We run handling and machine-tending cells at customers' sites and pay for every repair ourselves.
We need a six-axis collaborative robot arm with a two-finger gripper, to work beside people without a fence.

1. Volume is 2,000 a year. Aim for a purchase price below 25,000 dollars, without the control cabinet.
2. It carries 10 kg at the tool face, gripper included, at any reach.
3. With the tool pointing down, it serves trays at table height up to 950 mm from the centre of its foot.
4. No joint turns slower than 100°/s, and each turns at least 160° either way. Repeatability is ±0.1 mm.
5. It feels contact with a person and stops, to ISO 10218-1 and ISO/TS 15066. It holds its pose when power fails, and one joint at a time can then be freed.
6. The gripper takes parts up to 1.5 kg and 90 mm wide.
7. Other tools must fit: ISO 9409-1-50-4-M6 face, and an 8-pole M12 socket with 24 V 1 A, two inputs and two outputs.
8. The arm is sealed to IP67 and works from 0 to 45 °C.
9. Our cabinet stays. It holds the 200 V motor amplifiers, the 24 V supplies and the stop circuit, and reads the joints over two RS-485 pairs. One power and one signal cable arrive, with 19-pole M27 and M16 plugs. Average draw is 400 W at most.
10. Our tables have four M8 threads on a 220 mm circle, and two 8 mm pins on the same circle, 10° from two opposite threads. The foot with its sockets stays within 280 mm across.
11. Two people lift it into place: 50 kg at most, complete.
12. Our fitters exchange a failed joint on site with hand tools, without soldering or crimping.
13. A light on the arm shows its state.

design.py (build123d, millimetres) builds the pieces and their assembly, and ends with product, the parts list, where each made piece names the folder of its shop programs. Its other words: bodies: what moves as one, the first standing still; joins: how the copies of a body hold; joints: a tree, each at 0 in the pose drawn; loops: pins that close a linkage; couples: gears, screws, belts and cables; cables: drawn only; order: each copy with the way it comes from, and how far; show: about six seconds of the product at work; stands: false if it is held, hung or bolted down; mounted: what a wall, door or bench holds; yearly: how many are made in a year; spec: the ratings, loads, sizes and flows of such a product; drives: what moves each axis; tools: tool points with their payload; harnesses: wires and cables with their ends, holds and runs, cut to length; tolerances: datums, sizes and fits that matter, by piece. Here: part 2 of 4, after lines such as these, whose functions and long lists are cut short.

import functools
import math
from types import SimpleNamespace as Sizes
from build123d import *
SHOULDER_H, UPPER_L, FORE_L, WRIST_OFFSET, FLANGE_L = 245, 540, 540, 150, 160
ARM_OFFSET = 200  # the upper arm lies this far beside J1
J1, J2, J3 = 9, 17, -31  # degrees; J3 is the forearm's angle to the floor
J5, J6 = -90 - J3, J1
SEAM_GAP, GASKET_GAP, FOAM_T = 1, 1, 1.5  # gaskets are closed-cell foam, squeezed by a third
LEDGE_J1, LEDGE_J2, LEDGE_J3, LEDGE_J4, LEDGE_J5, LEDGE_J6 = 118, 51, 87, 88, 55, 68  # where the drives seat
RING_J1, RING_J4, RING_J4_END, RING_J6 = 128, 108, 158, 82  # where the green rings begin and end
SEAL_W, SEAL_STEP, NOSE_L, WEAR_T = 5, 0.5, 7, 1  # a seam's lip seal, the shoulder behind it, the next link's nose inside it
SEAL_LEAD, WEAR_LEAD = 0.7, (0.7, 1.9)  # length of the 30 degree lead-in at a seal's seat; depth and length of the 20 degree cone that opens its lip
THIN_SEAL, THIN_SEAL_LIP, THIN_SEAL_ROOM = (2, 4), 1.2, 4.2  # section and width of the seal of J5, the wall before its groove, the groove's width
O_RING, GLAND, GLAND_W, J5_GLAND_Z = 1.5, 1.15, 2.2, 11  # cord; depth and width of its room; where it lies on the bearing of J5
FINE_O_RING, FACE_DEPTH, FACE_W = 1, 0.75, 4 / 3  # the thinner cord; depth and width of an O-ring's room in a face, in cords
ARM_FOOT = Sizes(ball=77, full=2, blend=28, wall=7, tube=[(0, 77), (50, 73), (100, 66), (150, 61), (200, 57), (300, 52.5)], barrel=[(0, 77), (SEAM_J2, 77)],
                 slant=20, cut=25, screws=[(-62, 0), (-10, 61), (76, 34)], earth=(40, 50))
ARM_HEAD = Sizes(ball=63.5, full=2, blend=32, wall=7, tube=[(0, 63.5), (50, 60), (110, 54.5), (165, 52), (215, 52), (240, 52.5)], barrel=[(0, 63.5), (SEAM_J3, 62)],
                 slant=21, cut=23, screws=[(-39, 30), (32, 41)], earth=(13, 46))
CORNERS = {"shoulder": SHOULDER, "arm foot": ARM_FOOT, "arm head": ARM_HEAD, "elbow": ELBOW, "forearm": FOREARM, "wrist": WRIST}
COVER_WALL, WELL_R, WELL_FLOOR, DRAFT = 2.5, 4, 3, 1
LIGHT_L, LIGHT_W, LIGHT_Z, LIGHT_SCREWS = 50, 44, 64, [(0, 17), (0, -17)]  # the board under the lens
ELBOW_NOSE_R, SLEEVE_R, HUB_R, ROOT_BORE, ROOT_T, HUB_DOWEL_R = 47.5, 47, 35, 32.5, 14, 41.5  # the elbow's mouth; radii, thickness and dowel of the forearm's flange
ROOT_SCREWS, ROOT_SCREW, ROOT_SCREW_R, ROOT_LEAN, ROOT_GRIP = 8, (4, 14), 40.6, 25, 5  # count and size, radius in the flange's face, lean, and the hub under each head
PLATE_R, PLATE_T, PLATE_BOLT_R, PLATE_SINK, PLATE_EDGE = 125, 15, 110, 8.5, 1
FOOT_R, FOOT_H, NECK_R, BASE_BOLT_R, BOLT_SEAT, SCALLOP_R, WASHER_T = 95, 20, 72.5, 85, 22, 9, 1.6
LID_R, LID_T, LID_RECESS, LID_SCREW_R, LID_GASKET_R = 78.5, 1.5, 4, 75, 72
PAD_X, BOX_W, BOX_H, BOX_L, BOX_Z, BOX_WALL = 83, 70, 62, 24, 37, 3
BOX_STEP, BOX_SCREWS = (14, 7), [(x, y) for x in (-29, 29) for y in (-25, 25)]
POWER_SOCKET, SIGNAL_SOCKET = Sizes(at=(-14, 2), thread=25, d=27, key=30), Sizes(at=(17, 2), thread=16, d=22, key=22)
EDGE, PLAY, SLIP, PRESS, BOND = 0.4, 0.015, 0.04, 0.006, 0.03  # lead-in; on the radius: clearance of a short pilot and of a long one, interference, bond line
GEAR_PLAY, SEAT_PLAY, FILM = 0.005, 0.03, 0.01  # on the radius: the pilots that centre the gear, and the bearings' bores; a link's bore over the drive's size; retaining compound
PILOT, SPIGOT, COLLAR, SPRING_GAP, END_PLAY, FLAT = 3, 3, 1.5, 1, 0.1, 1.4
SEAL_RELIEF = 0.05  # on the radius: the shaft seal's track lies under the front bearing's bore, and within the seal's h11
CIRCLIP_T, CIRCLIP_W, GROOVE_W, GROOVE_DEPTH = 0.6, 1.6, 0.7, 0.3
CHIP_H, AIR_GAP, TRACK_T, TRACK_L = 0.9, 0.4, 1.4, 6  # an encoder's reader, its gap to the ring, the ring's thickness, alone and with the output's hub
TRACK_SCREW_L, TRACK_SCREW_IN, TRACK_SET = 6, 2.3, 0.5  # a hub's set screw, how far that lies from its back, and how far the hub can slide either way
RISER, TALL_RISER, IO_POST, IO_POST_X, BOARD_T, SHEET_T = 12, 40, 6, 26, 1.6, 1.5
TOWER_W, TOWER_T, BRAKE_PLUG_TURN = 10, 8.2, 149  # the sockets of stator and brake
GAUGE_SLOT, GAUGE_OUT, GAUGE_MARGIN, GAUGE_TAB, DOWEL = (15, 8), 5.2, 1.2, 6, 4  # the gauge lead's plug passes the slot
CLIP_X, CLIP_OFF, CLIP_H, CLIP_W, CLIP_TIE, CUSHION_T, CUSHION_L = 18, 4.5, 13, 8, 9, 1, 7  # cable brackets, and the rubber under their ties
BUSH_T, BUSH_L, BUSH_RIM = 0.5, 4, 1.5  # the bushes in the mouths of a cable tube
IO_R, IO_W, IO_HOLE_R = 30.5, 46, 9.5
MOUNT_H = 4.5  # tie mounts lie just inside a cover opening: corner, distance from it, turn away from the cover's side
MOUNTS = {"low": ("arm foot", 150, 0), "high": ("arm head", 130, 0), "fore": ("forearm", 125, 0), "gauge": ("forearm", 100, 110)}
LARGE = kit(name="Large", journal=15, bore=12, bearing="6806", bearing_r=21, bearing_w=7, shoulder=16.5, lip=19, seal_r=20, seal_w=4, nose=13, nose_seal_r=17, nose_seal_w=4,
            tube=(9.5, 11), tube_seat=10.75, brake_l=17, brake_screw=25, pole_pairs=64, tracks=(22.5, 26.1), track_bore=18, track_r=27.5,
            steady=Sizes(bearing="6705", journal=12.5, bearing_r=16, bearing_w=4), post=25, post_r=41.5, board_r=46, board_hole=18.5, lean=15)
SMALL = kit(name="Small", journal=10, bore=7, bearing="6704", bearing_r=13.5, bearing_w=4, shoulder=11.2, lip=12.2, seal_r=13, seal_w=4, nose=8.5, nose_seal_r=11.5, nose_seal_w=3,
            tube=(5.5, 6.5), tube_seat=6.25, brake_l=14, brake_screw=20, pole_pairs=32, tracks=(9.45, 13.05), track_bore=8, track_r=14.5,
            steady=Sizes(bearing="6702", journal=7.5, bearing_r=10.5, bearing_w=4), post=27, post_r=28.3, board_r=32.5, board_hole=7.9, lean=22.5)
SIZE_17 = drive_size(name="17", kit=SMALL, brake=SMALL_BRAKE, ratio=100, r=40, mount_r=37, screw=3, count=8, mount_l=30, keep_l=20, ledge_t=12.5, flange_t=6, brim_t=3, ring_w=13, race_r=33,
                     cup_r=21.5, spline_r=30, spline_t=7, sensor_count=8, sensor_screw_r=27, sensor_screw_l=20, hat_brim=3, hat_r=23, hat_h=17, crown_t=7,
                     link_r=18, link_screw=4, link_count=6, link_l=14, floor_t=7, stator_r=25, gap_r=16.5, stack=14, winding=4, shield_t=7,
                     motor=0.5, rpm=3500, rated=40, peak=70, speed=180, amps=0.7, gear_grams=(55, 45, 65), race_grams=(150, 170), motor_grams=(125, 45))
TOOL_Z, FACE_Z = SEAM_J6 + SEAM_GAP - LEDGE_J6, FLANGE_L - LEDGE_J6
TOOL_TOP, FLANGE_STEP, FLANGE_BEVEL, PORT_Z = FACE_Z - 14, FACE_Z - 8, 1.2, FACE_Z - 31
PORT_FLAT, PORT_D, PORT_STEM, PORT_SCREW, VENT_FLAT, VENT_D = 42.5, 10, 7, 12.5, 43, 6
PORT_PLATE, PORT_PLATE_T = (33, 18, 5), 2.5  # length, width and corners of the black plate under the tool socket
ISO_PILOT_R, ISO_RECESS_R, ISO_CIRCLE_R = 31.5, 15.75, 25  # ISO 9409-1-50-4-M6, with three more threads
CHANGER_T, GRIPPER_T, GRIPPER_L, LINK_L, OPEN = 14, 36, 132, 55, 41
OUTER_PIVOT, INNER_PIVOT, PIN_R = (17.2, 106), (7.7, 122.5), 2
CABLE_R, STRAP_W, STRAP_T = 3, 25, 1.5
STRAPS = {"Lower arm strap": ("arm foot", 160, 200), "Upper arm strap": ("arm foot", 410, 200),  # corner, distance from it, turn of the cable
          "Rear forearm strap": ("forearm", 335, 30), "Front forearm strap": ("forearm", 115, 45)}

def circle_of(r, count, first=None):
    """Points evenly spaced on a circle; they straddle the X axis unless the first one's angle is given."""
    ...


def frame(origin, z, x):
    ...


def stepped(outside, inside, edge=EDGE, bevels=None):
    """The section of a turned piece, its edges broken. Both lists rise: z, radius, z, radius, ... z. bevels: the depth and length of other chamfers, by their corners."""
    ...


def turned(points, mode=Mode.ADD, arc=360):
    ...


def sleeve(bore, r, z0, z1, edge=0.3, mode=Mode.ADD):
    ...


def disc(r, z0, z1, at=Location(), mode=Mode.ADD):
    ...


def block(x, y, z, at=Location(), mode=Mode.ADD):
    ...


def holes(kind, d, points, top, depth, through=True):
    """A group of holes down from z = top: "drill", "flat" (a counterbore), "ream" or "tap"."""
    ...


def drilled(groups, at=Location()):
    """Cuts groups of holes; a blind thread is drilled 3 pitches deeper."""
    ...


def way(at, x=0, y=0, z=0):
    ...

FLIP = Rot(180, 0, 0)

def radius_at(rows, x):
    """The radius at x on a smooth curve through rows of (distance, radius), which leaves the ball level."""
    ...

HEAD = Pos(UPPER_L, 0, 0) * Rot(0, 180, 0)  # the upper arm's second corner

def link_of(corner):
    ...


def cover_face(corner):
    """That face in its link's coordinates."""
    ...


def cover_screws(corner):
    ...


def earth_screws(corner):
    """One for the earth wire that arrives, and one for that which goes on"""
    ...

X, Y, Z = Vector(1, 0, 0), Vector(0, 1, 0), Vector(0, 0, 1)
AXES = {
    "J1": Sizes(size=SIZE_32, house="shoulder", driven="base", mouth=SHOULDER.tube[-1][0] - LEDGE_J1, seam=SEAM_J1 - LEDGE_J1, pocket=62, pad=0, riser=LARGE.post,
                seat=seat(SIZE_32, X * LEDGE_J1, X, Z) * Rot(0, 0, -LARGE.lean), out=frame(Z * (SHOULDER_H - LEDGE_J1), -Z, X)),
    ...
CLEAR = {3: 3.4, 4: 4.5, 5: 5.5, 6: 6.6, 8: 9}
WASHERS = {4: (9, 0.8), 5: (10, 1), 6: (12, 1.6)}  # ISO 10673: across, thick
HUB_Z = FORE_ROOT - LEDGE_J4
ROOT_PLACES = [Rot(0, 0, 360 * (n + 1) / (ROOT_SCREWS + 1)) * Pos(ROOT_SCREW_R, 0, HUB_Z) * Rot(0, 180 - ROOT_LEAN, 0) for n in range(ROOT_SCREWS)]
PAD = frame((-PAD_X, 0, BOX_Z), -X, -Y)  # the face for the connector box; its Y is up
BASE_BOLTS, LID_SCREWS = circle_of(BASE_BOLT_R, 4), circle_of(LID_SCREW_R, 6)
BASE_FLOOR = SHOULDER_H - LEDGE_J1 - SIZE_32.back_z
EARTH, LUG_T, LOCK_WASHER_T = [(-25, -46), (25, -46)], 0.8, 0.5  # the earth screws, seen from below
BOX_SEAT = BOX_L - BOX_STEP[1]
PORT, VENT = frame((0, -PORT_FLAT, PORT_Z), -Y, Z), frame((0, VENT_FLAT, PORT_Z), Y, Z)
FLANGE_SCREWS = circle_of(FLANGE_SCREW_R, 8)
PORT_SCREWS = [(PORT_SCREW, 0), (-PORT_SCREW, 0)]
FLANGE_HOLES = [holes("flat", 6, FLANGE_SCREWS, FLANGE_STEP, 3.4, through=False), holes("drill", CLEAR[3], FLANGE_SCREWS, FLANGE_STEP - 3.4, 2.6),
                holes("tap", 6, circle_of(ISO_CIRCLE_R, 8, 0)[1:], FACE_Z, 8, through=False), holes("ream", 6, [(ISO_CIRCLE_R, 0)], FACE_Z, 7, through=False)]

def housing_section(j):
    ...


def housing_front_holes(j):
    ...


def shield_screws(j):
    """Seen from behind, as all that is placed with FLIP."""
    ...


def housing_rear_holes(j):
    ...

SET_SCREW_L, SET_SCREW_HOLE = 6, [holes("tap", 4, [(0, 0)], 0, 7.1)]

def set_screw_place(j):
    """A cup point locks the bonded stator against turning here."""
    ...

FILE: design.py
def make_motor_housing(j):
    with BuildPart() as part:
        turned(housing_section(j))
        block((-j.body_r - 1, -j.stator_r + 2), (-TOWER_W / 2 - 0.2, TOWER_W / 2 + 0.2), (j.rear_z, j.stack_z - j.stack), mode=Mode.SUBTRACT)
        drilled(housing_front_holes(j))
        drilled(housing_rear_holes(j), FLIP)
        drilled(SET_SCREW_HOLE, set_screw_place(j))
    return part.part


def shield_section(j):
    """The locating bearing is shut in between its shoulder and the brake's plate."""
    k, front = j.kit, j.rear_z + SPIGOT
    return stepped([j.shield_z, j.body_r, j.rear_z, j.stator_r + BOND - PLAY, front], [j.shield_z, k.bearing_r + GEAR_PLAY, j.shield_z + k.bearing_w + END_PLAY, k.lip, front])


def shield_holes(j):
    return [holes("drill", CLEAR[3], shield_screws(j), -j.shield_z, j.shield_t),
            holes("tap", 3, circle_of(j.brake.screw_r, 3, 0) + circle_of(j.kit.post_r, 3, 0), -j.shield_z, j.shield_t + SPIGOT)]


NOTCH_R = 2.5


def notch(j):
    """Length, width and middle of the end shield's notch for the stator's socket."""
    return 20, TOWER_W + 2, -(j.tower_r - TOWER_T / 2 - 1) - 10


def make_end_shield(j):
    length, width, middle = notch(j)
    with BuildPart() as part:
        turned(shield_section(j))
        with BuildSketch(Plane.XY.offset(j.shield_z)):
            with Locations((middle, 0)):
                RectangleRounded(length, width, NOTCH_R)
        extrude(amount=j.shield_t + SPIGOT, mode=Mode.SUBTRACT)
        drilled(shield_holes(j), FLIP)
    return part.part


def shaft_section(j):
    """The front bearing passes clear over the seal's track, and is tight only on its own seat."""
    k, seat_end = j.kit, j.kit.bearing_w + SPRING_GAP
    return stepped([j.tail_z, hub_bore(k, False) - GEAR_PLAY, j.stop_z, k.journal - 0.5, j.shield_z - 2, k.journal + PRESS, j.shield_z + k.bearing_w, k.shoulder, j.stack_z, k.shoulder + 1.3, -1, k.shoulder,
                    0, k.journal + PRESS, seat_end, k.journal - SEAL_RELIEF, j.spline_z, k.journal - 0.5 + PRESS, j.sensor_z + 1, k.nose, j.nose_z],
                   [j.tail_z, k.bore, j.nose_z], 0.3, {(k.journal + PRESS, seat_end): (0, 0)})


def shaft_flats(j):
    """From and to of the flat that drives the brake disc, and of the one that drives the wave generator."""
    return [(j.stop_z - 0.5, j.shield_z - 2), (j.spline_z, j.sensor_z + 1.5)]


def shaft_grooves(j):
    """The seat's radius and the lower side of the grooves for the retaining rings: behind the locating bearing, and before the wave generator."""
    return [(j.kit.journal, j.shield_z - GROOVE_W), (j.kit.journal - 0.5, j.sensor_z - 1)]


def make_rotor_shaft(j):
    with BuildPart() as part:
        turned(shaft_section(j))
        for r, z in shaft_grooves(j):
            sleeve(r - GROOVE_DEPTH, r + 1, z, z + GROOVE_W, 0, Mode.SUBTRACT)
        for span in shaft_flats(j):
            block((j.kit.journal - FLAT, 30), (-15, 15), span, mode=Mode.SUBTRACT)
    return part.part


def sensor_section(j):
    """A steel hat: its 1 mm wall twists under the joint's torque, and the collar under its brim centres it on the circular spline."""
    k, foot = j.kit, j.sensor_z - COLLAR
    return stepped([foot, j.spline_r + COLLAR, j.sensor_z + j.hat_brim, j.hat_r - SLIP, j.out_z, j.boss_r, j.boss_z],
                   [foot, j.spline_r + GEAR_PLAY, j.sensor_z, j.hat_r - 1, j.crown_z, k.nose_seal_r, j.nose_z, k.journal, j.nose_z + 1, k.tube_seat, j.boss_z], 0.3)


def sensor_holes(j):
    return [holes("drill", CLEAR[j.screw], circle_of(j.sensor_screw_r, j.sensor_count), j.sensor_z + j.hat_brim, j.hat_brim),
            holes("tap", j.link_screw, circle_of(j.link_r, j.link_count), j.out_z, j.crown_t), holes("ream", DOWEL - 0.02, [(-j.link_r, 0)], j.out_z, j.crown_t)]


def make_torque_sensor(j):
    with BuildPart() as part:
        turned(sensor_section(j))
        drilled(sensor_holes(j))
    return part.part


def tube_section(j):
    """A turned seat at each end: for the output's encoder hub, and for the bond in the sensor, which sets once that hub runs in its bearing."""
    k, (bore, r) = j.kit, j.kit.tube
    return stepped([j.tube_z, k.tube_seat - GEAR_PLAY, j.tail_z, r, j.nose_z + 1, k.tube_seat - PLAY, j.boss_z + 0.3], [j.tube_z, bore, j.boss_z + 0.3], 0.25)


def make_cable_tube(j):
    with BuildPart() as part:
        turned(tube_section(j))
    return part.part


def hub_bore(k, output):
    return k.tube_seat if output else k.journal - 2


def encoder_hub_section(k, output):
    """z = 0 on the tracks of its ring. The motor's hub holds a ball bearing, in which the nose of the output's hub runs, through the board.
    The output's ring then runs out by 0.08 at most, of which 0.02 is play; the absolute angle stays right up to 0.12 in the small size and 0.14 in the large."""
    s, top, bore = k.steady, k.steady_z + k.steady.bearing_w, hub_bore(k, output)
    if output:
        tip = 0.3 - top - 2 * (CHIP_H + AIR_GAP) - BOARD_T
        return stepped([tip, s.journal - GEAR_PLAY, 0.3, k.track_bore - FILM, TRACK_T, k.track_r, TRACK_L], [tip, bore, TRACK_L], 0.3)
    body, seat = [k.hub_back, k.journal + 3, k.hub_end], [s.bearing_r + FILM, top, s.bearing_r - 1.1, top + 0.5, bore, k.hub_end]
    if k.steady_z < 0:  # the large ring sits on a collar round the bearing, the small one in a rim before it
        return stepped([k.steady_z - 0.3, k.track_bore - FILM, TRACK_T, k.track_r, *body], [k.steady_z - 0.3, *seat], 0.3)
    return stepped([0.3, k.track_r + 1, *body], [0.3, k.track_r + FILM, TRACK_T, *seat], 0.3)


def track_screw(k, output):
    """Where the set screw of an encoder's hub bears on its shaft; Z points outward."""
    return frame((0, hub_bore(k, output), (TRACK_L if output else k.hub_back) - TRACK_SCREW_IN), Y, X)


def track_screw_hole(k, output):
    wall, thread = max(r for r, _ in encoder_hub_section(k, output)) - hub_bore(k, output), TRACK_SCREW_L + 1
    if wall < 10:
        return [holes("tap", 3, [(0, 0)], wall, wall + 0.3)]
    return [holes("drill", 3.1, [(0, 0)], wall, wall - thread, through=False), holes("tap", 3, [(0, 0)], thread, thread + 0.3)]


def make_encoder_hub(k, output):
    with BuildPart() as part:
        turned(encoder_hub_section(k, output))
        drilled(track_screw_hole(k, output), track_screw(k, output))
    return part.part


def make_cable_bracket(reach):
    """An angle whose upright leg lies beside a joint's axis, so that the harness tied to it only twists; its screw is reach from the axis."""
    with BuildPart() as part:
        with BuildSketch(Plane.XZ) as side:
            Polygon((CLIP_OFF, 0), (reach + 4, 0), (reach + 4, SHEET_T), (CLIP_OFF + SHEET_T, SHEET_T), (CLIP_OFF + SHEET_T, CLIP_H), (CLIP_OFF, CLIP_H), align=None)
            fillet(side.vertices().sort_by_distance((CLIP_OFF + SHEET_T, SHEET_T))[0], SHEET_T)
            fillet(side.vertices().sort_by_distance((CLIP_OFF, 0))[0], 2 * SHEET_T)
        extrude(amount=CLIP_W / 2, both=True)
        drilled([holes("drill", CLEAR[3], [(reach, 0)], SHEET_T, SHEET_T)])
    return part.part


def make_joint_board(k):
    """It lies between the motor's encoder ring and the output's, with a reader on each side. A bay passes the sockets of stator and brake."""
    with BuildPart() as part:
        with BuildSketch():
            Circle(k.board_r)
            Circle(k.board_hole, mode=Mode.SUBTRACT)
            with Locations(Rot(0, 0, -(180 + BRAKE_PLUG_TURN) / 2) * Pos(k.post_r + 2.5, 0)):
                RectangleRounded(20, 0.54 * k.post_r + 15, 2, mode=Mode.SUBTRACT)
            with Locations(*circle_of(k.post_r, 3, 0)):
                Circle(1.6, mode=Mode.SUBTRACT)
        extrude(amount=BOARD_T)
    return part.part


def make_io_board():
    with BuildPart() as part:
        with BuildSketch():
            Circle(IO_R)
            Rectangle(2 * IO_R, IO_W, mode=Mode.INTERSECT)
            Circle(IO_HOLE_R, mode=Mode.SUBTRACT)
            with Locations((IO_POST_X, 0), (-IO_POST_X, 0)):
                Circle(1.6, mode=Mode.SUBTRACT)
        extrude(amount=BOARD_T)
    return part.part


def make_light_board():
    with BuildPart() as part:
        with BuildSketch():
            RectangleRounded(LIGHT_L, LIGHT_W, 8)
            with Locations(*LIGHT_SCREWS):
                Circle(1.6, mode=Mode.SUBTRACT)
        extrude(amount=BOARD_T)
    return part.part


# ================================================================ Bought pieces of a drive
def mount_holes(j, top, depth):
    return [holes("drill", CLEAR[j.screw], circle_of(j.mount_r, j.count) + circle_of(j.mount_r, 2), top, depth)]


def make_flexspline(j):
    """Its brim is centred on the motor housing, and centres the bearing's outer ring by a collar."""
    with BuildPart() as part:
        sleeve(j.race_r, j.r - SLIP, j.flange_t, j.ring_z)
        sleeve(j.race_r + 0.4, j.race_r + COLLAR - GEAR_PLAY, j.ring_z - 1, j.ring_z + COLLAR)
        turned(stepped([j.ring_z - 0.9, j.race_r + 1, j.ring_z - 0.3, j.cup_r, j.sensor_z - 1], [j.ring_z - 0.9, j.cup_r - 0.6, j.sensor_z - 1], 0))
        drilled(mount_holes(j, j.ring_z, j.brim_t))
    return part.part


def flat_bore(k, z0, z1, play=0.0):
    """Fills a hub's bore up to the shaft's flat."""
    block((k.journal - FLAT + 0.02 + play, k.journal), (-5, 5), (z0 + 0.3, z1 - 0.3))


def make_wave_generator(j):
    with BuildPart() as part:
        sleeve(j.kit.journal - 0.5, j.cup_r - 0.7, j.spline_z, j.sensor_z - 1)
        flat_bore(j.kit, j.spline_z, j.sensor_z - 1)
    return part.part


def make_circular_spline(j):
    with BuildPart() as part:
        sleeve(j.cup_r + 0.1, j.spline_r, j.spline_z, j.sensor_z)
        drilled([holes("drill", CLEAR[j.screw], circle_of(j.sensor_screw_r, j.sensor_count), j.sensor_z, j.spline_t)])
    return part.part


def raceway(seat_r, race_r, z0, z1, middle, vee):
    edge = math.copysign(0.3, race_r - seat_r)
    turned([(seat_r, z0 + 0.3), (seat_r + edge, z0), (race_r, z0), (race_r, middle - vee), (race_r + vee, middle), (race_r, middle + vee), (race_r, z1), (seat_r + edge, z1), (seat_r, z1 - 0.3)])


def make_roller_outer_ring(j):
    with BuildPart() as part:
        raceway(j.r - PLAY, j.race_r + 0.02, j.ring_z, j.ring_top, j.ring_z + j.ring_w / 2, j.ring_w / 9)
        disc(j.race_r + COLLAR, j.ring_z, j.ring_z + COLLAR + 0.3, mode=Mode.SUBTRACT)
        drilled(mount_holes(j, j.ring_top, j.ring_w))
    return part.part


def race_holes(j):
    return [holes("tap", j.screw, circle_of(j.sensor_screw_r, j.sensor_count), j.spline_z, j.ring_w)]


def make_roller_inner_ring(j):
    """Its collar centres the circular spline."""
    with BuildPart() as part:
        raceway(j.cup_r + 1.5, j.race_r - 0.02, j.ring_z + 1, j.spline_z, j.ring_z + j.ring_w / 2, j.ring_w / 9)
        sleeve(j.spline_r + GEAR_PLAY, j.race_r - 0.5, j.spline_z - 1, j.spline_z + COLLAR)
        drilled(race_holes(j))
    return part.part


def make_stator(j):
    """Laminations and potted windings, with a tower that brings the Micro-Fit socket up to the board."""
    back, inner, outer = j.stack_z - j.stack, j.tower_r - TOWER_T / 2, j.tower_r + TOWER_T / 2
    with BuildPart() as part:
        turned(stepped([back - j.winding, j.stator_r - 2, back, j.stator_r, j.stack_z, j.stator_r - 2, -1],
                       [back - j.winding, j.gap_r + 1.5, back, j.gap_r + 0.25, j.stack_z, j.gap_r + 1.5, -1]))
        block((-outer, -j.stator_r + 4), (-TOWER_W / 2, TOWER_W / 2), (back - j.winding, back - 0.5))
        block((-outer, -inner), (-TOWER_W / 2, TOWER_W / 2), (j.board_z, back - 0.5))
        block((-j.tower_r - 3.55, -j.tower_r + 3.55), (-3.55, 3.55), (j.board_z, j.board_z + 6.2), mode=Mode.SUBTRACT)
    return part.part


def make_rotor(j):
    with BuildPart() as part:
        sleeve(j.kit.shoulder + BOND, j.gap_r - 0.25, j.stack_z - j.stack, j.stack_z)
    return part.part


def make_brake(b):
    """Plate, armature, springs and coil, with a JST PH socket. Z points away from the end shield."""
    k, plug = b.kit, Rot(0, 0, -BRAKE_PLUG_TURN)
    with BuildPart() as part:
        sleeve(k.journal + 3.5, b.r, 0, k.brake_l)
        disc(b.screw_r - 2.5, 0, 5.2, mode=Mode.SUBTRACT)
        sleeve(k.lip, b.screw_r, 0, 1.8, 0)
        block((b.r - 2, k.post_r + 3), (-5.8, 5.8), (6, k.brake_l - 1), plug)
        block((k.post_r - 3, k.post_r + 3), (-5.8, 5.8), (6, k.post), plug)
        block((k.post_r - 2.35, k.post_r + 2.35), (-3, 3), (k.post - 4.7, k.post), plug, Mode.SUBTRACT)
        drilled([holes("drill", CLEAR[3], circle_of(b.screw_r, 3, 0), k.brake_l, k.brake_l)])
    return part.part


def make_brake_disc(b):
    k = b.kit
    with BuildPart() as part:
        turned(stepped([2, b.screw_r - 3, 5, k.journal + 3, 10], [2, k.journal - 0.5 + PLAY, 10], 0.3))
        flat_bore(k, 1.7, 10)
    return part.part


def make_encoder_ring(k):
    """Two multipole tracks on the face z = 0 of a steel washer."""
    return plain_ring(k.track_bore, k.track_r, TRACK_T, 0)


def make_gauge_band(j):
    """Two full bridges on the middle of the thin wall, each with its gauges a quarter turn apart, so that bending cancels; a potted tab takes the lead.
    It is an open strip, wrapped on and cured under a padded band clamp."""
    low, high = j.sensor_z + j.hat_brim + GAUGE_MARGIN, j.crown_z - GAUGE_MARGIN
    with BuildPart() as part:
        sleeve(j.hat_r - SLIP + BOND, j.hat_r + 0.3, low, high, 0)
        block((-1, 1), (-j.hat_r - 1, 0), (low, high), mode=Mode.SUBTRACT)
        block((-GAUGE_TAB / 2, GAUGE_TAB / 2), (j.hat_r + 0.1, j.hat_r + GAUGE_OUT + 1.5), (high - 2.5, high))
    return part.part


def plain_ring(bore, r, width, edge=0.3):
    with BuildPart() as part:
        sleeve(bore, r, 0, width, edge)
    return part.part


def make_bearing_outer_ring(k):
    with BuildPart() as part:
        raceway(k.bearing_r, (k.journal + k.bearing_r) / 2 + 0.02, 0, k.bearing_w, k.bearing_w / 2, k.bearing_w / 5)
    return part.part


def make_bearing_inner_ring(k):
    with BuildPart() as part:
        raceway(k.journal, (k.journal + k.bearing_r) / 2 - 0.02, 0, k.bearing_w, k.bearing_w / 2, k.bearing_w / 5)
    return part.part


def make_wave_spring(k):
    return plain_ring(k.lip - 0.2, k.bearing_r - 0.15, SPRING_GAP, 0.1)


def make_seam_seal(j):
    """Its lip faces outward, and runs in grease on the wear sleeve. Its rubber-covered case is 0.3 larger than the seat."""
    return lip_seal(j.r - SEAL_W, j.seam_r, SEAL_W, 0.35, 0.15)


def make_thin_seal():
    """The U-ring of J5 as sold, 0.6 larger than its groove. It runs on the ground outer ring of the bearing, which a cone of 20 degrees leads into its lip."""
    bore, r, width = SIZE_17.r - 0.25, SIZE_17.r + THIN_SEAL[0] + 0.3, THIN_SEAL[1]
    with BuildPart() as part:
        turned([(bore + 0.55, 0), (r, 0), (r, width - 0.3), (r - 0.3, width), (bore + 0.55, width), (bore, 1.8), (bore, 1.5)])
        sleeve(bore + 0.9, r - 1.1, 0, width - 1.3, 0, Mode.SUBTRACT)
    return part.part


def make_wear_sleeve(j):
    """The cone at its free end starts 0.35 inside the seal's lip."""
    r, length = j.land_r + WEAR_T, NOSE_L - EDGE
    with BuildPart() as part:
        turned(stepped([0, r, length], [0, j.land_r + PLAY, length], 0.1, {(r, length): WEAR_LEAD}))
    return part.part


def make_retaining_ring(seat_r):
    """One turn of flat wire, without ears."""
    with BuildPart() as part:
        sleeve(seat_r - GROOVE_DEPTH, seat_r - GROOVE_DEPTH + CIRCLIP_W, 0, CIRCLIP_T, 0)
        block((-seat_r - 5, 0), (-1, 1), (0, CIRCLIP_T), mode=Mode.SUBTRACT)
    return part.part


def make_tube_bush(k):
    """Keeps the wires off the mouth of a cable tube; z = 0 is the tube's end."""
    bore, r = k.tube
    with BuildPart() as part:
        turned(stepped([-BUSH_L, bore + BOND, 0, r - 0.3, BUSH_RIM], [-BUSH_L, bore - BUSH_T, BUSH_RIM], 0))
        fillet(part.edges().filter_by(GeomType.CIRCLE).group_by(Axis.Z)[-1].sort_by(SortBy.RADIUS)[0], 1)
        chamfer(part.edges().filter_by(GeomType.CIRCLE).group_by(Axis.Z)[0], 0.2)
    return part.part


def make_tie_cushion():
    """A length of silicone tube, as it sits on a bracket's leg."""
    with BuildPart() as part:
        with BuildSketch():
            RectangleRounded(SHEET_T + 2 * CUSHION_T, CLIP_W + 2 * CUSHION_T, CUSHION_T)
            Rectangle(SHEET_T - 0.1, CLIP_W - 0.1, mode=Mode.SUBTRACT)
        extrude(amount=CUSHION_L / 2, both=True)
    return part.part


def make_shaft_seal(k):
    return lip_seal(k.journal, k.seal_r, k.seal_w)


def make_nose_seal(k):
    return lip_seal(k.nose, k.nose_seal_r, k.nose_seal_w)


def lip_seal(shaft, seat, width, grip=0.15, press=0.08):
    """As sold: its rubber is larger than the seat, and its bevelled lip smaller than the shaft."""
    bore, r = shaft - grip, seat + press
    with BuildPart() as part:
        turned([(bore + 0.8, 0), (r - 0.3, 0), (r, 0.3), (r, width - 0.3), (r - 0.3, width), (r - 1, width), (r - 1, 1), (bore + 1.4, 1),
                (bore + 0.9, width - 0.3), (bore + 0.5, width - 0.3), (bore, width - 1), (bore, width - 1.3)])
    return part.part


# ================================================================ Screws, posts and sockets
CAP_HEADS = {3: (5.5, 2.5), 4: (7, 3), 5: (8.5, 4), 6: (10, 5), 8: (13, 6)}  # ISO 4762: head, key


def key_socket(across, top, depth):
    with BuildSketch(Plane.XY.offset(top), mode=Mode.PRIVATE) as sketch:
        RegularPolygon(across / 2, 6, major_radius=False)
    extrude(sketch.sketch, -depth, mode=Mode.SUBTRACT)


def make_cap_screw(d, length):
    head, key = CAP_HEADS[d]
    with BuildPart() as part:
        disc(d / 2, -length, 0)
        disc(head / 2, 0, d)
        key_socket(key, d, 0.55 * d)
    return part.part


def make_flange_screw(d, length):
    """A cap screw of class 12.9 with a captive washer, whose underside is z = 0."""
    across, thick = WASHERS[d]
    with BuildPart() as part:
        with Locations((0, 0, thick)):
            add(make_cap_screw(d, length))
        disc(across / 2, 0, thick)
    return part.part


def make_button_screw(length):
    """ISO 7380 M3."""
    with BuildPart() as part:
        turned([(0, -length), (1.5, -length), (1.5, 0), (2.85, 0), (2.85, 0.25), (2.6, 0.66), (1.3, 1.65), (0, 1.65)])
        key_socket(2, 1.65, 1)
    return part.part


def make_tapping_screw():
    with BuildPart() as part:
        turned([(0, -9.5), (1.45, -9.5), (1.45, 0), (2.8, 0), (2.8, 1.4), (1.8, 2.2), (0, 2.2)])
    return part.part


def make_dowel(d, length):
    with BuildPart() as part:
        sleeve(0, d / 2, 0, length, d / 10)
    return part.part


STUD = 6  # a post's male thread


def make_post(length):
    """Hexagon spacer M3, male and female."""
    with BuildPart() as part:
        with BuildSketch():
            RegularPolygon(2.5, 6, major_radius=False, rotation=30)
        extrude(amount=length)
        disc(1.5, -STUD, 0)
        disc(1.5, length - 5, length, mode=Mode.SUBTRACT)
    return part.part


def make_set_screw(d, length, tip, cup=False):
    """Its point is a 90 degree cone that ends so wide as tip."""
    with BuildPart() as part:
        turned([(0, 0.3 * tip * cup - length), (tip / 2, -length), (d / 2, (d - tip) / 2 - length), (d / 2, 0), (0, 0)])
        key_socket(d / 2, 0, 0.6 * d)
    return part.part


def make_tie_mount():
    """A saddle for a cable tie; the harness lies on it along X."""
    with BuildPart() as part:
        block((-7, 7), (-4.5, 4.5), (0, MOUNT_H))
        disc(40, -8, 8, frame((0, 0, 40), X, Y), Mode.INTERSECT)
        block((-2, 2), (-5, 5), (1.2, 3), mode=Mode.SUBTRACT)
    return part.part


def face_gland(thread, cord):
    """The groove for an O-ring in the face z = 0, round a thread"""
    sleeve(thread / 2, thread / 2 + FACE_W * cord, 0, FACE_DEPTH * cord, 0, Mode.SUBTRACT)


def make_base_socket(s):
    """A round panel socket, screwed into the connector box."""
    with BuildPart() as part:
        turned(stepped([-5, s.thread / 2, 4, s.d / 2 - 2, 7, s.d / 2, 15, s.d / 2 - 2, 18], [-5, 0, 9, s.d / 2 - 4, 18]))
        with BuildSketch():
            RegularPolygon(s.key / 2, 6, major_radius=False)
        extrude(amount=4)
        face_gland(s.thread, O_RING)
    return part.part


def make_tool_socket():
    """M12, 8 pins, screwed into its plate."""
    with BuildPart() as part:
        turned(stepped([-PORT_STEM, PORT_D / 2, 2.5, 5.2, 8.5, 6.5, 18.5], [-PORT_STEM, 0, 10.5, 4.2, 18.5]))
        with BuildSketch():
            RegularPolygon(7, 6, major_radius=False)
        extrude(amount=2.5)
        face_gland(PORT_D, FINE_O_RING)
    return part.part


def make_vent():
    with BuildPart() as part:
        turned(stepped([-7, VENT_D / 2, 0, 5.5, 3, 5.8, 9, 2.8, 15], [-7, 0, 15]))
        face_gland(VENT_D, FINE_O_RING)
    return part.part


# ================================================================ Gripper (bought): its fingers swing in the XZ plane
CHANGER_PLUG = frame((39, -2, 7), -Y, X)  # where the cable leaves
CHANGER_SEAT, LATCH = 5.5, frame((0, 0, 9.5), -X, Y)  # the sprung latch pin locks the gripper's spigot


def make_quick_changer():
    with BuildPart() as part:
        turned(stepped([-3, ISO_RECESS_R - 0.02, 0, ISO_PILOT_R + 1, CHANGER_T], [-3, 0, 6, 18, CHANGER_T]))
        drilled([holes("flat", 10.6, circle_of(ISO_CIRCLE_R, 4), CHANGER_T, CHANGER_T - CHANGER_SEAT, through=False), holes("drill", CLEAR[6], circle_of(ISO_CIRCLE_R, 4), CHANGER_SEAT, CHANGER_SEAT)])
        disc(3.03, -1, 5.4, Pos(0, -ISO_CIRCLE_R), Mode.SUBTRACT)
        block((28, 39), (2, 12), (2.5, 11.5))
        block((-6, 6), (-35, -30), (7, CHANGER_T - 0.5))  # the lug that the gripper is hooked on
        disc(5.5, -18, 0, CHANGER_PLUG)
        disc(4, 30, 40, LATCH)
        disc(PIN_R + 0.02, 15, 41, LATCH, Mode.SUBTRACT)
    return part.part


def make_release_button():
    with BuildPart() as part:
        block((-58, -40), (-8, 8), (1, 14))
        fillet(part.edges(), 2)
        disc(PIN_R, 13, 41, LATCH)
    return part.part


def through(points, r, width, mode=Mode.ADD):
    """Pins or eyes along Y, at points of the XZ plane."""
    for x, z in points:
        disc(r, -width / 2, width / 2, frame((x, 0, z), Y, X), mode)


def make_gripper_body():
    with BuildPart() as part:
        with BuildSketch(Plane.XZ) as front:
            half = [(25, 27), (25, 92), (31, 102), (31, GRIPPER_L)]
            Polygon(*half, *((-x, z) for x, z in half[::-1]), align=None)
            fillet(front.vertices().group_by(Axis.Y)[-1], 20)
            fillet(front.vertices().filter_by_position(Axis.Y, 90, 104), 15)
        extrude(amount=GRIPPER_T / 2, both=True)
        fillet(part.faces().filter_by(Axis.Y).edges(), 2.5)
        block((-40, 40), (-9.5, 9.5), (98, 140), mode=Mode.SUBTRACT)
        through([(side * x, z) for x, z in (OUTER_PIVOT, INNER_PIVOT) for side in (1, -1)], PIN_R, 20)
        for side in (1, -1):
            drilled([holes("flat", 3, [(x, -side * INNER_PIVOT[1]) for x in (9.5, -9.5)], GRIPPER_T / 2, 1.5)], frame((0, 0, 0), Y * side, X))
        turned(stepped([6.2, 17.95, CHANGER_T, 33, 25], [6.2, 0, 25], 1))
        disc(PIN_R + 0.02, 12, 19, LATCH, Mode.SUBTRACT)
        block((-20, 20), (-12, 12), (24, 30))
        for side in (1, -1):  # the ears of the tilting bracket stand off the body, on their pivots
            with BuildSketch(Plane.YZ.offset(side * 27.5)):
                with Locations((0, 38)):
                    SlotOverall(42, 26, rotation=90)
            extrude(amount=side * 5.5)
            disc(9, 24, 36, frame((0, 0, 44), X * side, Y))
    return part.part


def make_finger_link(root_r, width):
    """A link of the parallelogram; the inner one's root is the sector that the gearbox turns."""
    with BuildPart() as part:
        block((-width / 2, width / 2), (-7, 7), (0, LINK_L))
        through([(0, 0)], root_r, 18.8)
        through([(0, LINK_L)], 4.5, 14)
        block((-6, 6), (-3.1, 3.1), (LINK_L - 22, LINK_L + 6), mode=Mode.SUBTRACT)
        through([(0, 0), (0, LINK_L)], PIN_R + 0.025, 20, Mode.SUBTRACT)
    return part.part


def make_finger_guard():
    """One cheek of the safety switch that covers the gap between the links."""
    with BuildPart() as part:
        with BuildSketch(Plane.XZ):
            with Locations((8, 29.5)):
                RectangleRounded(14, 42, 3)
        extrude(amount=0.9, both=True)
        block((1.2, 2.8), (-1.2, 1.2), (12, 46))
    return part.part

KNUCKLE = (OUTER_PIVOT[0] - INNER_PIVOT[0], OUTER_PIVOT[1] - INNER_PIVOT[1])
PAD_FACE, PAD_T, FINGER_L = 0.2 - INNER_PIVOT[0], 2.5, 48


def make_finger():
    """Its origin is the pin of the inner link."""
    with BuildPart() as part:
        with BuildSketch(Plane.XZ):
            SlotCenterPoint((KNUCKLE[0] / 2, KNUCKLE[1] / 2), KNUCKLE, 8)
            with Locations((-1, 5)):
                Rectangle(6, 10)
        extrude(amount=3, both=True)
        through([(0, 0), KNUCKLE], PIN_R, 14)
        block((PAD_FACE + PAD_T, 3), (-7, 7), (8, 28))
        block((PAD_FACE + PAD_T, 0.5), (-7, 7), (28, FINGER_L))
    return part.part


def make_finger_pad():
    with BuildPart() as part:
        block((PAD_FACE, PAD_FACE + PAD_T), (-10, 10), (FINGER_L - 28, FINGER_L + 1))
        fillet(part.edges().filter_by(Axis.X), 3)
    return part.part


def tube_radius(corner, x):
    beyond = corner == "arm foot" and x > ARM_FOOT.tube[-1][0]
    return radius_at(ARM_HEAD.tube, UPPER_L - x) if beyond else radius_at(CORNERS[corner].tube, x)


def strap_radius(name, along=0):
    corner, x, _ = STRAPS[name]
    return tube_radius(corner, x + along)


def strap_eye(name):
    """Where the gripper's cable lies in a strap, whose Z is the link's axis."""
    return frame((strap_radius(name) + CABLE_R + 0.4, 0, 0), (strap_radius(name, 5) - strap_radius(name, -5), 0, 10), Y)


def make_strap(name):
    rim = [(strap_radius(name, z), z) for z in (-STRAP_W / 2, STRAP_W / 2)]
    with BuildPart() as part:
        turned([(0, -STRAP_W / 2), *((r + STRAP_T, z) for r, z in rim), (0, STRAP_W / 2)])
        disc(CABLE_R + STRAP_T, 1 - STRAP_W / 2, STRAP_W / 2 - 1, strap_eye(name))
        turned([(0, -STRAP_W / 2), *rim, (0, STRAP_W / 2)], Mode.SUBTRACT)
        disc(CABLE_R, -STRAP_W, STRAP_W, strap_eye(name), Mode.SUBTRACT)
    return part.part


# ================================================================ Where each copy sits, what holds it, and the order of assembly
BASE = Pos(0, 0, PLATE_T) * Rot(0, 0, -90)
SHOULDER_POINT = BASE * Pos(0, 0, SHOULDER_H) * Rot(0, 0, J1)
ELBOW_POINT = SHOULDER_POINT * Rot(0, J2, 0) * Pos(0, 0, UPPER_L) * Rot(0, -J2 - J3, 0)
LINKS = {"base": BASE,
         "shoulder": SHOULDER_POINT * frame((0, 0, 0), -X, -Z),
         "upper arm": SHOULDER_POINT * Rot(0, J2, 0) * frame(-Y * ARM_OFFSET, -X, Z),
         "elbow": ELBOW_POINT * FLIP,
         "forearm": ELBOW_POINT * frame(X * FORE_L, Z, -X),
         "wrist": ELBOW_POINT * Pos(FORE_L, -WRIST_OFFSET, 0) * Rot(0, -J5, 0)}
LINKS["tool"] = TOOL = LINKS["wrist"] * frame(X * LEDGE_J6, X, Z) * Rot(0, 0, J6)
GRIPPER = TOOL * Pos(0, 0, FACE_Z) * Rot(0, 0, 90)
BOX = BASE * PAD
SEATS = {name: LINKS[a.house] * a.seat for name, a in AXES.items()}
OUTPUTS = {name: LINKS[a.driven] * a.out for name, a in AXES.items()}
CORNER_PLACES = {corner: LINKS[link_of(corner)] * (HEAD if corner == "arm head" else Location()) for corner in CORNERS}
COVERS = {corner: LINKS[link_of(corner)] * cover_face(corner) * Pos(0, 0, GASKET_GAP) for corner in CORNERS}
STRAP_PLACES = {name: LINKS[link_of(corner)] * frame(X * x, X, Y) * Rot(0, 0, turn) for name, (corner, x, turn) in STRAPS.items()}

places, bodies, joins, order, parts, earths = {}, {"base": []}, [], [], {}, {}


def put(piece, body, *where):
    """Places copies of a piece on a body and gives their names."""
    known = places.setdefault(piece, [])
    names = [f"{piece}-{len(known) + k + 1}" for k in range(len(where))]
    known += where
    bodies.setdefault(body, []).extend(names)
    return names


def step(steps, names, at, travel, side=1):
    """The copies come in along the Z of that place, from its plus or minus side."""
    steps.append({"put": names, "from": way(at, z=side), "travel": travel} if steps else {"put": names})
    return names[0]


def group(steps, name, own, at, travel, side=1):
    order.append({"group": name, "steps": own})
    step(steps, ["@" + name], at, travel, side)


def on(at, points, z):
    return [at * Pos(x, y, z) for x, y in points]


def up(at, z):
    return at * Pos(0, 0, z)


BUTTON_SCREW = "Button screw M3x6, thread lock"
POSTS = {TALL_RISER: "Tall post", SMALL.post: "Wrist post", LARGE.post: "Long post", RISER: "Middle post", IO_POST: "Short post"}


def cap_screw(d, length):
    return f"Cap screw M{d}x{length}, thread lock"


def flange_screw(d, length):
    return f"Flange screw M{d}x{length}, thread lock"


def fit_bracket(steps, piece, body, at, reach, travel):
    """Screws on a cable bracket that has its cushion, and gives its place and the names of cushion and screw."""
    own = []
    bracket = step(own, put(piece, body, at), at, 0)
    cushion = step(own, put("Tie cushion", body, at * Pos(CLIP_OFF + SHEET_T / 2, 0, CLIP_TIE)), at, 10)
    joins.append([cushion, bracket, "press"])
    group(steps, bracket.lower(), own, at, travel)
    return Sizes(at=at, cushion=cushion, screw=step(steps, put(BUTTON_SCREW, body, at * Pos(reach, 0, SHEET_T)), at, travel))


def build_drive(name):
    """Builds a drive on the bench, pushes it into its link and screws it to the ledge."""
    a, j, k = AXES[name], AXES[name].size, AXES[name].size.kit
    at, rear, out = SEATS[name], SEATS[name] * FLIP, OUTPUTS[name]
    house, spin, driven, size, motor = a.house, name + " rotor", a.driven, " " + j.name, " " + j.motor_size
    p, steps, rotor, sensor = Sizes(), [], [], []
    parts[name] = p

    def bearing(z):
        return put(f"Bearing {k.bearing} outer ring", house, up(at, z)) + put(f"Bearing {k.bearing} inner ring", spin, up(at, z))

    def retain(r, z, side):
        joins.append([step(steps, put(f"Retaining ring {2 * r:g}", spin, up(at, z + (GROOVE_W - CIRCLIP_T) * (side < 0))), at, 30, side), shaft, "snap"])

    def encoder_hub(which, body, place):
        """Bonds a hub's ring on, and slides the hub onto its seat."""
        own = []
        hub = step(own, put(f"{k.name} {which} encoder hub", body, place), place, 0)
        if which == "motor":
            rings = [put(f"Bearing {k.steady.bearing} {ring} ring", turns_with, up(place, k.steady_z))[0] for ring, turns_with in (("outer", spin), ("inner", driven))]
            joins.append([step(own, rings, place, 15, -1), hub, "glue"])
        joins.append([step(own, put(f"{k.name} {which} encoder ring", body, place), place, 15, -1), hub, "glue"])
        group(steps, f"{name} {which} encoder", own, rear, 25)

    def lock_hub(body, place, output):
        screw = place * track_screw(k, output)
        step(steps, put("Encoder set screw, thread lock", body, up(screw, TRACK_SCREW_L)), screw, 25)

    shaft = step(rotor, put("Rotor shaft" + size, spin, at), at, 0)
    magnets = step(rotor, put("Motor rotor" + motor, spin, at), at, 70, -1)
    front, back = bearing(0), bearing(j.shield_z)
    step(rotor, front, at, 80)

    hat = step(sensor, put("Torque sensor" + size, driven, out), out, 0)
    dowel = step(sensor, put("Dowel 4x12", driven, out * Pos(-j.link_r, 0, j.out_z - 7)), out, 15)  # pressed into the bare hat, with the anvil under its crown
    nose_seal = step(sensor, put(f"{k.name} nose seal", driven, up(out, j.nose_z) * FLIP), out, 30, -1)
    tube = step(sensor, put("Cable tube" + size, driven, out), out, 35, -1)
    p.gauge = step(sensor, put("Strain gauge band" + size, driven, out), out, 30)

    # The rear bearing takes the wave generator's thrust, up to 280 N either way, between shoulders, its retaining ring and the brake's plate. The front one floats on its spring.
    housing = step(steps, put("Motor housing" + size, house, at), at, 0)
    p.stator = step(steps, put("Motor stator" + motor, house, at), at, 45, -1)
    step(steps, put("Stator set screw, thread lock", house, up(at * set_screw_place(j), j.stator_r + SET_SCREW_L - j.body_r)), at * set_screw_place(j), 15)
    step(steps, put(f"{k.name} wave spring", house, up(at, k.bearing_w)), at, 85, -1)
    group(steps, name + " rotor", rotor, at, 145, -1)
    step(steps, put("End shield" + motor, house, at), at, 45, -1)
    step(steps, put(cap_screw(3, 12), house, *on(rear, shield_screws(j), -j.shield_z)), rear, 45)
    step(steps, back, rear, 40)
    retain(*shaft_grooves(j)[0], -1)
    seal = step(steps, put(f"{k.name} shaft seal", house, up(at, j.seal_z)), at, 70)
    # The gear is filled with its supplier's grease. Anaerobic flange sealant (Loctite 518) closes the two faces of that room: a ring of it lies inside the screw holes,
    # on the motor housing under the flexspline's brim, and on the circular spline under the sensor's brim. Thread lock seals the threads through the sensor's crown.
    cup, _, _, spline = unit = (put("Flexspline" + size, house, at) + put("Crossed roller bearing outer ring" + size, house, at)
                                + put("Crossed roller bearing inner ring" + size, driven, out) + put("Circular spline" + size, driven, out))
    step(steps, unit, at, 70)
    step(steps, put(cap_screw(j.screw, j.keep_l), house, *on(at, circle_of(j.mount_r, 2), j.ring_top)), at, 70)
    cam = step(steps, put("Wave generator" + size, spin, at), at, 45)  # pressed while the shaft's bare tail stands on the anvil, so that no bearing takes the force
    retain(*shaft_grooves(j)[1], 1)
    p.brake = step(steps, put(j.brake.name, house, up(rear, -j.shield_z)) + put(j.brake.name + " disc", spin, up(rear, -j.shield_z)), rear, 35)
    step(steps, put(cap_screw(3, k.brake_screw), house, *on(rear, circle_of(j.brake.screw_r, 3, 0), -j.brake_z)), rear, 40)
    motor_tracks, output_tracks = up(at, j.track_z), up(rear, -j.outer_track_z) * Rot(0, 0, 30)
    encoder_hub("motor", spin, motor_tracks)  # it waits on the shaft's shoulder until the board is on
    group(steps, name + " sensor", sensor, at, 160)
    step(steps, put(cap_screw(j.screw, j.sensor_screw_l), driven, *on(out, circle_of(j.sensor_screw_r, j.sensor_count), j.sensor_z + j.hat_brim)), at, 60)
    posts = circle_of(k.post_r, 3, 0)
    step(steps, put(POSTS[k.post], house, *on(rear, posts, -j.shield_z)), rear, 45)
    p.board = step(steps, put(f"{k.name} encoder board", house, up(rear, -j.board_z)), rear, 15)
    p.riser = step(steps, put(POSTS[a.riser], house, *on(rear, posts[2:], BOARD_T - j.board_z)) + put(BUTTON_SCREW, house, *on(rear, posts[:2], BOARD_T - j.board_z)), rear, 20)
    # Each hub is slid up to a brass feeler that lies on its reader, and only then locked, from the side.
    lock_hub(spin, motor_tracks, False)
    encoder_hub("output", driven, output_tracks)
    lock_hub(driven, output_tracks, True)
    bushes = [step(steps, put(f"{k.name} tube bush", driven, end), end, 10) for end in (up(out, j.boss_z + 0.3), up(out, j.tube_z) * FLIP)]
    p.rear = fit_bracket(steps, f"{k.name} rear bracket", house, up(rear, BOARD_T + a.riser - j.board_z) * Rot(0, 0, 240), k.post_r, 15)
    joins.extend([[magnets, shaft, "glue"], [p.stator, housing, "glue"], [tube, hat, "glue"], [p.gauge, hat, "glue"], [front[1], shaft, "press"], [back[1], shaft, "press"], [cam, shaft, "press"],
                  [seal, housing, "press"], [nose_seal, hat, "press"], [dowel, hat, "press"], *([bush, tube, "press"] for bush in bushes)])
    p.motor, p.gear = [p.stator, magnets], [cam, cup if name in ("J1", "J2") else spline]

    group(order, name, steps, at, 170)
    step(order, put(cap_screw(j.screw, j.mount_l), house, *on(at, circle_of(j.mount_r, j.count), j.ring_top)), at, 90)


def seal_seam(name, holder):
    """Presses the lip seal in, onto its shoulder."""
    a = AXES[name]
    joins.append([step(order, put("Seam seal " + a.size.name, a.house, up(SEATS[name], a.seam - SEAL_W)), SEATS[name], 50), holder, "press"])


def sleeve_nose(steps, name, holder):
    a = AXES[name]
    joins.append([step(steps, put("Wear sleeve " + a.size.name, a.driven, up(OUTPUTS[name], a.seam + SEAM_GAP) * FLIP), OUTPUTS[name], 15, -1), holder, "glue"])


def screw_on(name, piece=None, at=None):
    """Sets the driven piece on a torque sensor, unless it is there, and screws it from inside.
    At 12, 9 and 6 kN for an M6, M5 and M4 and a friction of 0.15, the four sizes of flange hold 780, 440, 225 and 97 N m; drive or brake give 450, 200, 70 and 70 at most."""
    a, j, out = AXES[name], AXES[name].size, OUTPUTS[name]
    if piece:
        own = []
        copy = step(own, put(piece, a.driven, at), out, 0)
        if name == "J4":  # the hub takes its dowel on the anvil, before it sits on the sensor
            joins.append([step(own, put("Dowel 4x12", a.driven, out * Pos(HUB_DOWEL_R, 0, HUB_Z - 7)), out, 30), copy, "press"])
        if name == "J5":
            step(own, put("Wrist seal", a.driven, up(out, a.seam + SEAM_GAP + THIN_SEAL_LIP)), out, 10, -1)
        else:
            sleeve_nose(own, name, copy)
        group(order, piece.lower(), own, out, 60)
    step(order, put(flange_screw(j.link_screw, j.link_l), a.driven, *on(out, circle_of(j.link_r, j.link_count), j.back_z)), out, 160)
    if name == "J2":  # their washers step round the end of J1's cable tube, which the driver passes straight
        order[-1] = {"put": order[-1]["put"], "path": [[far * v for v in way(out, *move)] for far, move in ((30, Z), (3, X), (130, Z))]}
    if name != "J4":  # there the harness twists along the whole forearm
        parts[name].front = fit_bracket(order, "Cable bracket", a.driven, up(out, j.back_z + a.pad), CLIP_X, 140)
    if name in ("J1", "J6"):
        posts = [(IO_POST_X, 0), (-IO_POST_X, 0)]
        step(order, put("Short post", a.driven, *on(out, posts, j.back_z)), out, 60)
        parts[name].io = step(order, put("IO board", a.driven, up(out, j.back_z + IO_POST)), out, 60)
        step(order, put(BUTTON_SCREW, a.driven, *on(out, posts, j.back_z + IO_POST + BOARD_T)), out, 60)


def ring_place(link, x):
    return LINKS[link] * frame(X * x, X, Y)


def mount_place(corner, x, turn):
    """On the inside of a tube."""
    slope = (tube_radius(corner, x + 5) - tube_radius(corner, x - 5)) / 10
    return CORNER_PLACES[corner] * Rot(turn, 0, 0) * frame((x, CORNERS[corner].wall + BOND - tube_radius(corner, x), 0), (slope, 1, 0), (1, -slope, 0))


def stick_mounts(link):
    """The tie mounts go in through the cover openings, before the drives."""
    for corner, x, turn in MOUNTS.values():
        if link_of(corner) == link:
            at, place = CORNER_PLACES[corner], mount_place(corner, x, turn)
            mount = put("Tie mount", link, place)
            order.append({"put": mount, "path": [[far * v for v in move] for far, move in ((30, way(place, z=1)), (x - 30, way(at, x=-1)), (100, way(at, y=-1)))]})
            joins.append([mount[0], link.capitalize() + "-1", "glue"])


def build_arm():
    step(order, put("Shoulder", "shoulder", LINKS["shoulder"]), BASE, 0)
    sleeve_nose(order, "J2", "Shoulder-1")
    build_drive("J1")
    joins.append([step(order, put("Base ring", "shoulder", ring_place("shoulder", RING_J1)), SEATS["J1"], 80), "Shoulder-1", "glue"])
    seal_seam("J1", "Base ring-1")
    screw_on("J1", "Base", BASE)

    # The upper arm is fitted with its two drives on the bench, and joined to the shoulder as one.
    first = len(order)
    order.append({"put": put("Upper arm", "upper arm", LINKS["upper arm"])})
    stick_mounts("upper arm")
    for name in ("J2", "J3"):
        build_drive(name)
        seal_seam(name, "Upper arm-1")
    own = [s for s in order[first:] if "put" in s]
    order[first:] = [s for s in order[first:] if "group" in s]
    group(order, "upper arm", own, SEATS["J2"], 60, -1)
    screw_on("J2")

    screw_on("J3", "Elbow", LINKS["elbow"])
    build_drive("J4")
    seal_seam("J4", "Elbow-1")
    hub = OUTPUTS["J4"]
    screw_on("J4", "Forearm hub", hub)
    step(order, put("Flange O-ring", "forearm", up(hub, HUB_Z - GLAND_W + O_RING / 2)), hub, 25)
    step(order, put("Forearm", "forearm", LINKS["forearm"]), hub, 40)
    for at in ROOT_PLACES:
        step(order, put(flange_screw(*ROOT_SCREW), "forearm", up(hub * at, ROOT_GRIP)), hub * at, 40)
    for turn in (0, 180):
        at = ring_place("elbow", RING_J4) * Rot(0, 0, turn)
        joins.append([step(order, put("Forearm ring half", "elbow", at), at * Rot(-90, 0, 0), 70), "Elbow-1", "snap"])

    stick_mounts("forearm")
    step(order, put("Forearm O-ring", "forearm", up(SEATS["J5"], J5_GLAND_Z + GLAND_W / 2)), SEATS["J5"], 10)
    build_drive("J5")
    screw_on("J5", "Wrist", LINKS["wrist"])
    build_drive("J6")
    seal_seam("J6", "Wrist-1")
    joins.append([step(order, put("Wrist ring", "wrist", ring_place("wrist", RING_J6)), SEATS["J6"], 50), "Wrist-1", "glue"])
    screw_on("J6", "Tool end", TOOL)


def fit_earth_screws():
    """Each earth wire has a screw of its own, on a bare milled face."""
    faces = {"base": on(BASE * FLIP, EARTH, -BASE_FLOOR)} | {corner: on(at, earth_screws(corner), -GASKET_GAP) for corner, at in COVERS.items()}
    for corner, found in faces.items():
        for at in found:
            own = []
            screw = step(own, put("Earth screw", link_of(corner), up(at, LUG_T + LOCK_WASHER_T)), at, 0)
            step(own, put("Earth lock washer", link_of(corner), up(at, LUG_T)), at, 15, -1)
            group(order, screw.lower(), own, at, 60)
            earths.setdefault(corner, []).append((screw, at))


def screw_in(steps, piece, body, at, cord, travel):
    """Screws in a socket or the vent, with the O-ring under its head."""
    own = []
    step(own, put(piece, body, at), at, 0)
    step(own, put(piece + " O-ring", body, up(at, FACE_DEPTH * cord / 2)), at, 10, -1)
    group(steps, piece.lower(), own, at, travel)


def fit_sockets():
    port, own = TOOL * PORT, []
    step(own, put("Socket plate", "tool", port), port, 0)
    screw_in(own, "Tool socket", "tool", up(port, PORT_PLATE_T), FINE_O_RING, 15)
    step(own, put("Socket plate O-ring", "tool", up(port, -FACE_DEPTH * O_RING / 2)), port, 10, -1)
    group(order, "socket plate", own, port, 20)
    step(order, put(cap_screw(3, 6), "tool", *on(port, PORT_SCREWS, PORT_PLATE_T)), port, 30)
    screw_in(order, "Vent", "tool", TOOL * VENT, FINE_O_RING, 15)
    own = [{"put": put("Connector box", "base", BOX)}]
    step(own, put("Box gasket", "base", up(BOX, GASKET_GAP - FOAM_T)), BOX, 10, -1)
    for piece, s in (("Power socket", POWER_SOCKET), ("Signal socket", SIGNAL_SOCKET)):
        screw_in(own, piece, "base", BOX * Pos(*s.at, BOX_L) * Rot(0, 0, 30), O_RING, 30)
    group(order, "connector box", own, BOX, 20)
    step(order, put(cap_screw(4, 25), "base", *on(BOX, BOX_SCREWS, BOX_SEAT)), BOX, 40)


def close_arm():
    step(order, put("Flange O-ring", "tool", up(TOOL, TOOL_TOP - GLAND_W + O_RING / 2)), TOOL, 15)
    step(order, put("Tool flange", "tool", TOOL), TOOL, 15)
    step(order, put(cap_screw(3, 8), "tool", *on(TOOL, FLANGE_SCREWS, FLANGE_HOLES[1].top)), TOOL, 25)
    for corner, at in COVERS.items():
        body, name = link_of(corner), corner.capitalize()
        step(order, put(name + " gasket", body, up(at, -GASKET_GAP)), at, 50)
        cover = put(name + " cover", body, at)
        own, limiters = [{"put": cover}], put("Compression limiter", body, *on(at, cover_screws(corner), -GASKET_GAP))
        step(own, limiters, at, 10, -1)
        joins.extend([limiter, cover[0], "press"] for limiter in limiters)
        if corner == "shoulder":
            joins.append([step(own, put("Status lens", body, at), at, 100, -1), cover[0], "glue"])
            step(own, put("Light board", body, up(at, LIGHT_Z - BOARD_T)), at, 80, -1)
            step(own, put("Tapping screw", body, *on(at * FLIP, LIGHT_SCREWS, BOARD_T - LIGHT_Z)), at, 85, -1)
        group(order, corner + " cover", own, at, 50)
        step(order, put("Cover screw, nylon patch", body, *on(at, cover_screws(corner), WELL_FLOOR)), at, 70)
    step(order, put("Lid gasket", "base", up(BASE, LID_RECESS + GASKET_GAP - FOAM_T)), BASE, 15, -1)
    step(order, put("Bottom lid", "base", up(BASE, LID_RECESS - LID_T)), BASE, 15, -1)
    step(order, put(BUTTON_SCREW, "base", *on(BASE * FLIP, LID_SCREWS, LID_T - LID_RECESS)), BASE, 15, -1)
    step(order, put("Mounting plate", "base", up(BASE, -PLATE_T)), BASE, 15, -1)
    for x, y in BASE_BOLTS:
        for piece, z in (("Base washer", BOLT_SEAT), ("Base bolt, thread lock", BOLT_SEAT + WASHER_T)):
            order.append({"put": put(piece, "base", BASE * Pos(x, y, z)), "path": [[0, 0, 40], [250 * v for v in way(BASE, x, y)]]})


def fit_gripper():
    step(order, put("Dowel 6x12", "tool", TOOL * Pos(ISO_CIRCLE_R, 0, FACE_Z - 6.8)), TOOL, 15)
    step(order, put("Quick changer", "tool", GRIPPER) + put("Release button", "tool", GRIPPER), GRIPPER, 20)
    step(order, put(cap_screw(6, 12), "tool", *on(GRIPPER, circle_of(ISO_CIRCLE_R, 4), CHANGER_SEAT)), GRIPPER, 30)
    unit = put("Gripper body", "tool", GRIPPER)
    for side, at in FINGER_SIDES.items():
        inner = at * Pos(INNER_PIVOT[0], 0, INNER_PIVOT[1]) * Rot(0, OPEN, 0)
        finger = up(inner, LINK_L) * Rot(0, -OPEN, 0)
        unit += put("Inner link", side + " inner link", inner) + put("Link guard", side + " inner link", inner * Pos(0, 8.2, 0), inner * Pos(0, -8.2, 0))
        unit += put("Outer link", side + " outer link", at * Pos(OUTER_PIVOT[0], 0, OUTER_PIVOT[1]) * Rot(0, OPEN, 0))
        unit += put("Finger", side + " finger", finger) + put("Finger pad", side + " finger", finger)
    step(order, unit, GRIPPER, 20)
    order[-1]["aside"] = {"Release button-1": [6 * v for v in way(GRIPPER * LATCH, z=1)]}
    for name, at in STRAP_PLACES.items():
        link = link_of(STRAPS[name][0])
        order.append({"put": put(name, link, at), "in_place": "wound"})
        joins.append([name + "-1", link.capitalize() + "-1", "tie"])


FINGER_SIDES = {"left": GRIPPER, "right": GRIPPER * Rot(0, 0, 180)}
build_arm()
fit_sockets()
fit_earth_screws()
close_arm()
fit_gripper()


def copies(name, piece):
    return [at * piece for at in places[name]]


# ================================================================ Wiring
# The amplifiers, the supplies and the two-channel stop circuit, which cuts motor and brake power, are in the controller's cabinet.
# Power socket:  U, V and W for each motor from its own amplifier, 200 V, 2.9 A (J1, J2), 1.9 A (J3), 0.7 A (J4 to J6), 1.75 times that at peak; PE.
# Signal socket: 24 V for each brake from an output of its own, 0.17 to 0.29 A, with one return, so that the cabinet or a release box frees one axis at a time;
#                24 V 0.42 A for the boards and the status light; 24 V 1 A for the tool socket; two RS-485 pairs, each twisted and screened.
# A jumper on each IO board picks the 24 V line of its outputs: the boards' line in the base, for the status light, and the tool's line at the tool end.
# Channel A carries the motor angles and one bridge of each torque sensor, channel B the output angles and the other bridge; the cabinet stops the arm when they differ.
# Each torque sensor's lead goes to the board that turns with it; the upper arm carries no sensor, so the gauge sockets of its two boards stay empty.
# PE goes from casting to casting on ring lugs and through no plug, 0.06 ohm to the wrist; each motor is earthed at its corner. Only 24 V goes beyond the wrist.
# The trunk parts under every cover: motors at Micro-Fit plugs, brakes at Nano-Fit plugs, and no two of them alike in one corner. No contact is pinned on the arm.
# The sections through J1, J2 and J3 go in and come out finished: the plugs of one end, 16 wide at most, pass the 18 bushes one after the other.
# Those through J4, J5 and J6 are threaded, pinned and tested with their drive on the bench, and go in and come out with it: their plugs, 14 wide at most, pass the 16 hole in the next link.
# In a hollow shaft its wires lie loose and greased between two cushioned ties on the axis. J3 twists them most, 285 degrees in 200: that shears their 0.05 strands by 0.06%,
# and asks 0.3% more length of the outer wires, which have 3% to spare. All that shares a way with motor wires is insulated for 600 V.
AXIS_COLOURS = dict(zip(AXES, ("brown", "red", "orange", "violet", "blue", "grey")))  # a brake line has its axis's colour, a phase has that and a stripe
PHASES = {"U": "black", "V": "white", "W": "yellow"}
PLUGS, PLUG_GAP = {"motors": ("Micro-Fit", 3), "brakes": ("Nano-Fit", 2.5)}, 4  # family and pitch; the room between plugs that lie side by side
BUS = ["+24V", "GND", "TOOL_24V", "GND", "A_P", "A_N", "GND", "B_P", "B_N", "GND"]  # by pin; a screen follows its pair
BRIDGES = {"+3V3_A": "red", "GA_P": "green", "GA_N": "white", "GND A": "black", "+3V3_B": "orange", "GB_P": "blue", "GB_N": "yellow", "GND B": "brown"}
TOOL_PINS = {"IO_24V": "brown", "OUT1": "green", "OUT2": "yellow", "IN1": "grey", "IN2": "pink", "GND": "blue"}
BUS_IN, GAUGE_IN, BUS_OUT, IO_OUT = "J1", "J2", "J3", "J4"  # the boards' sockets
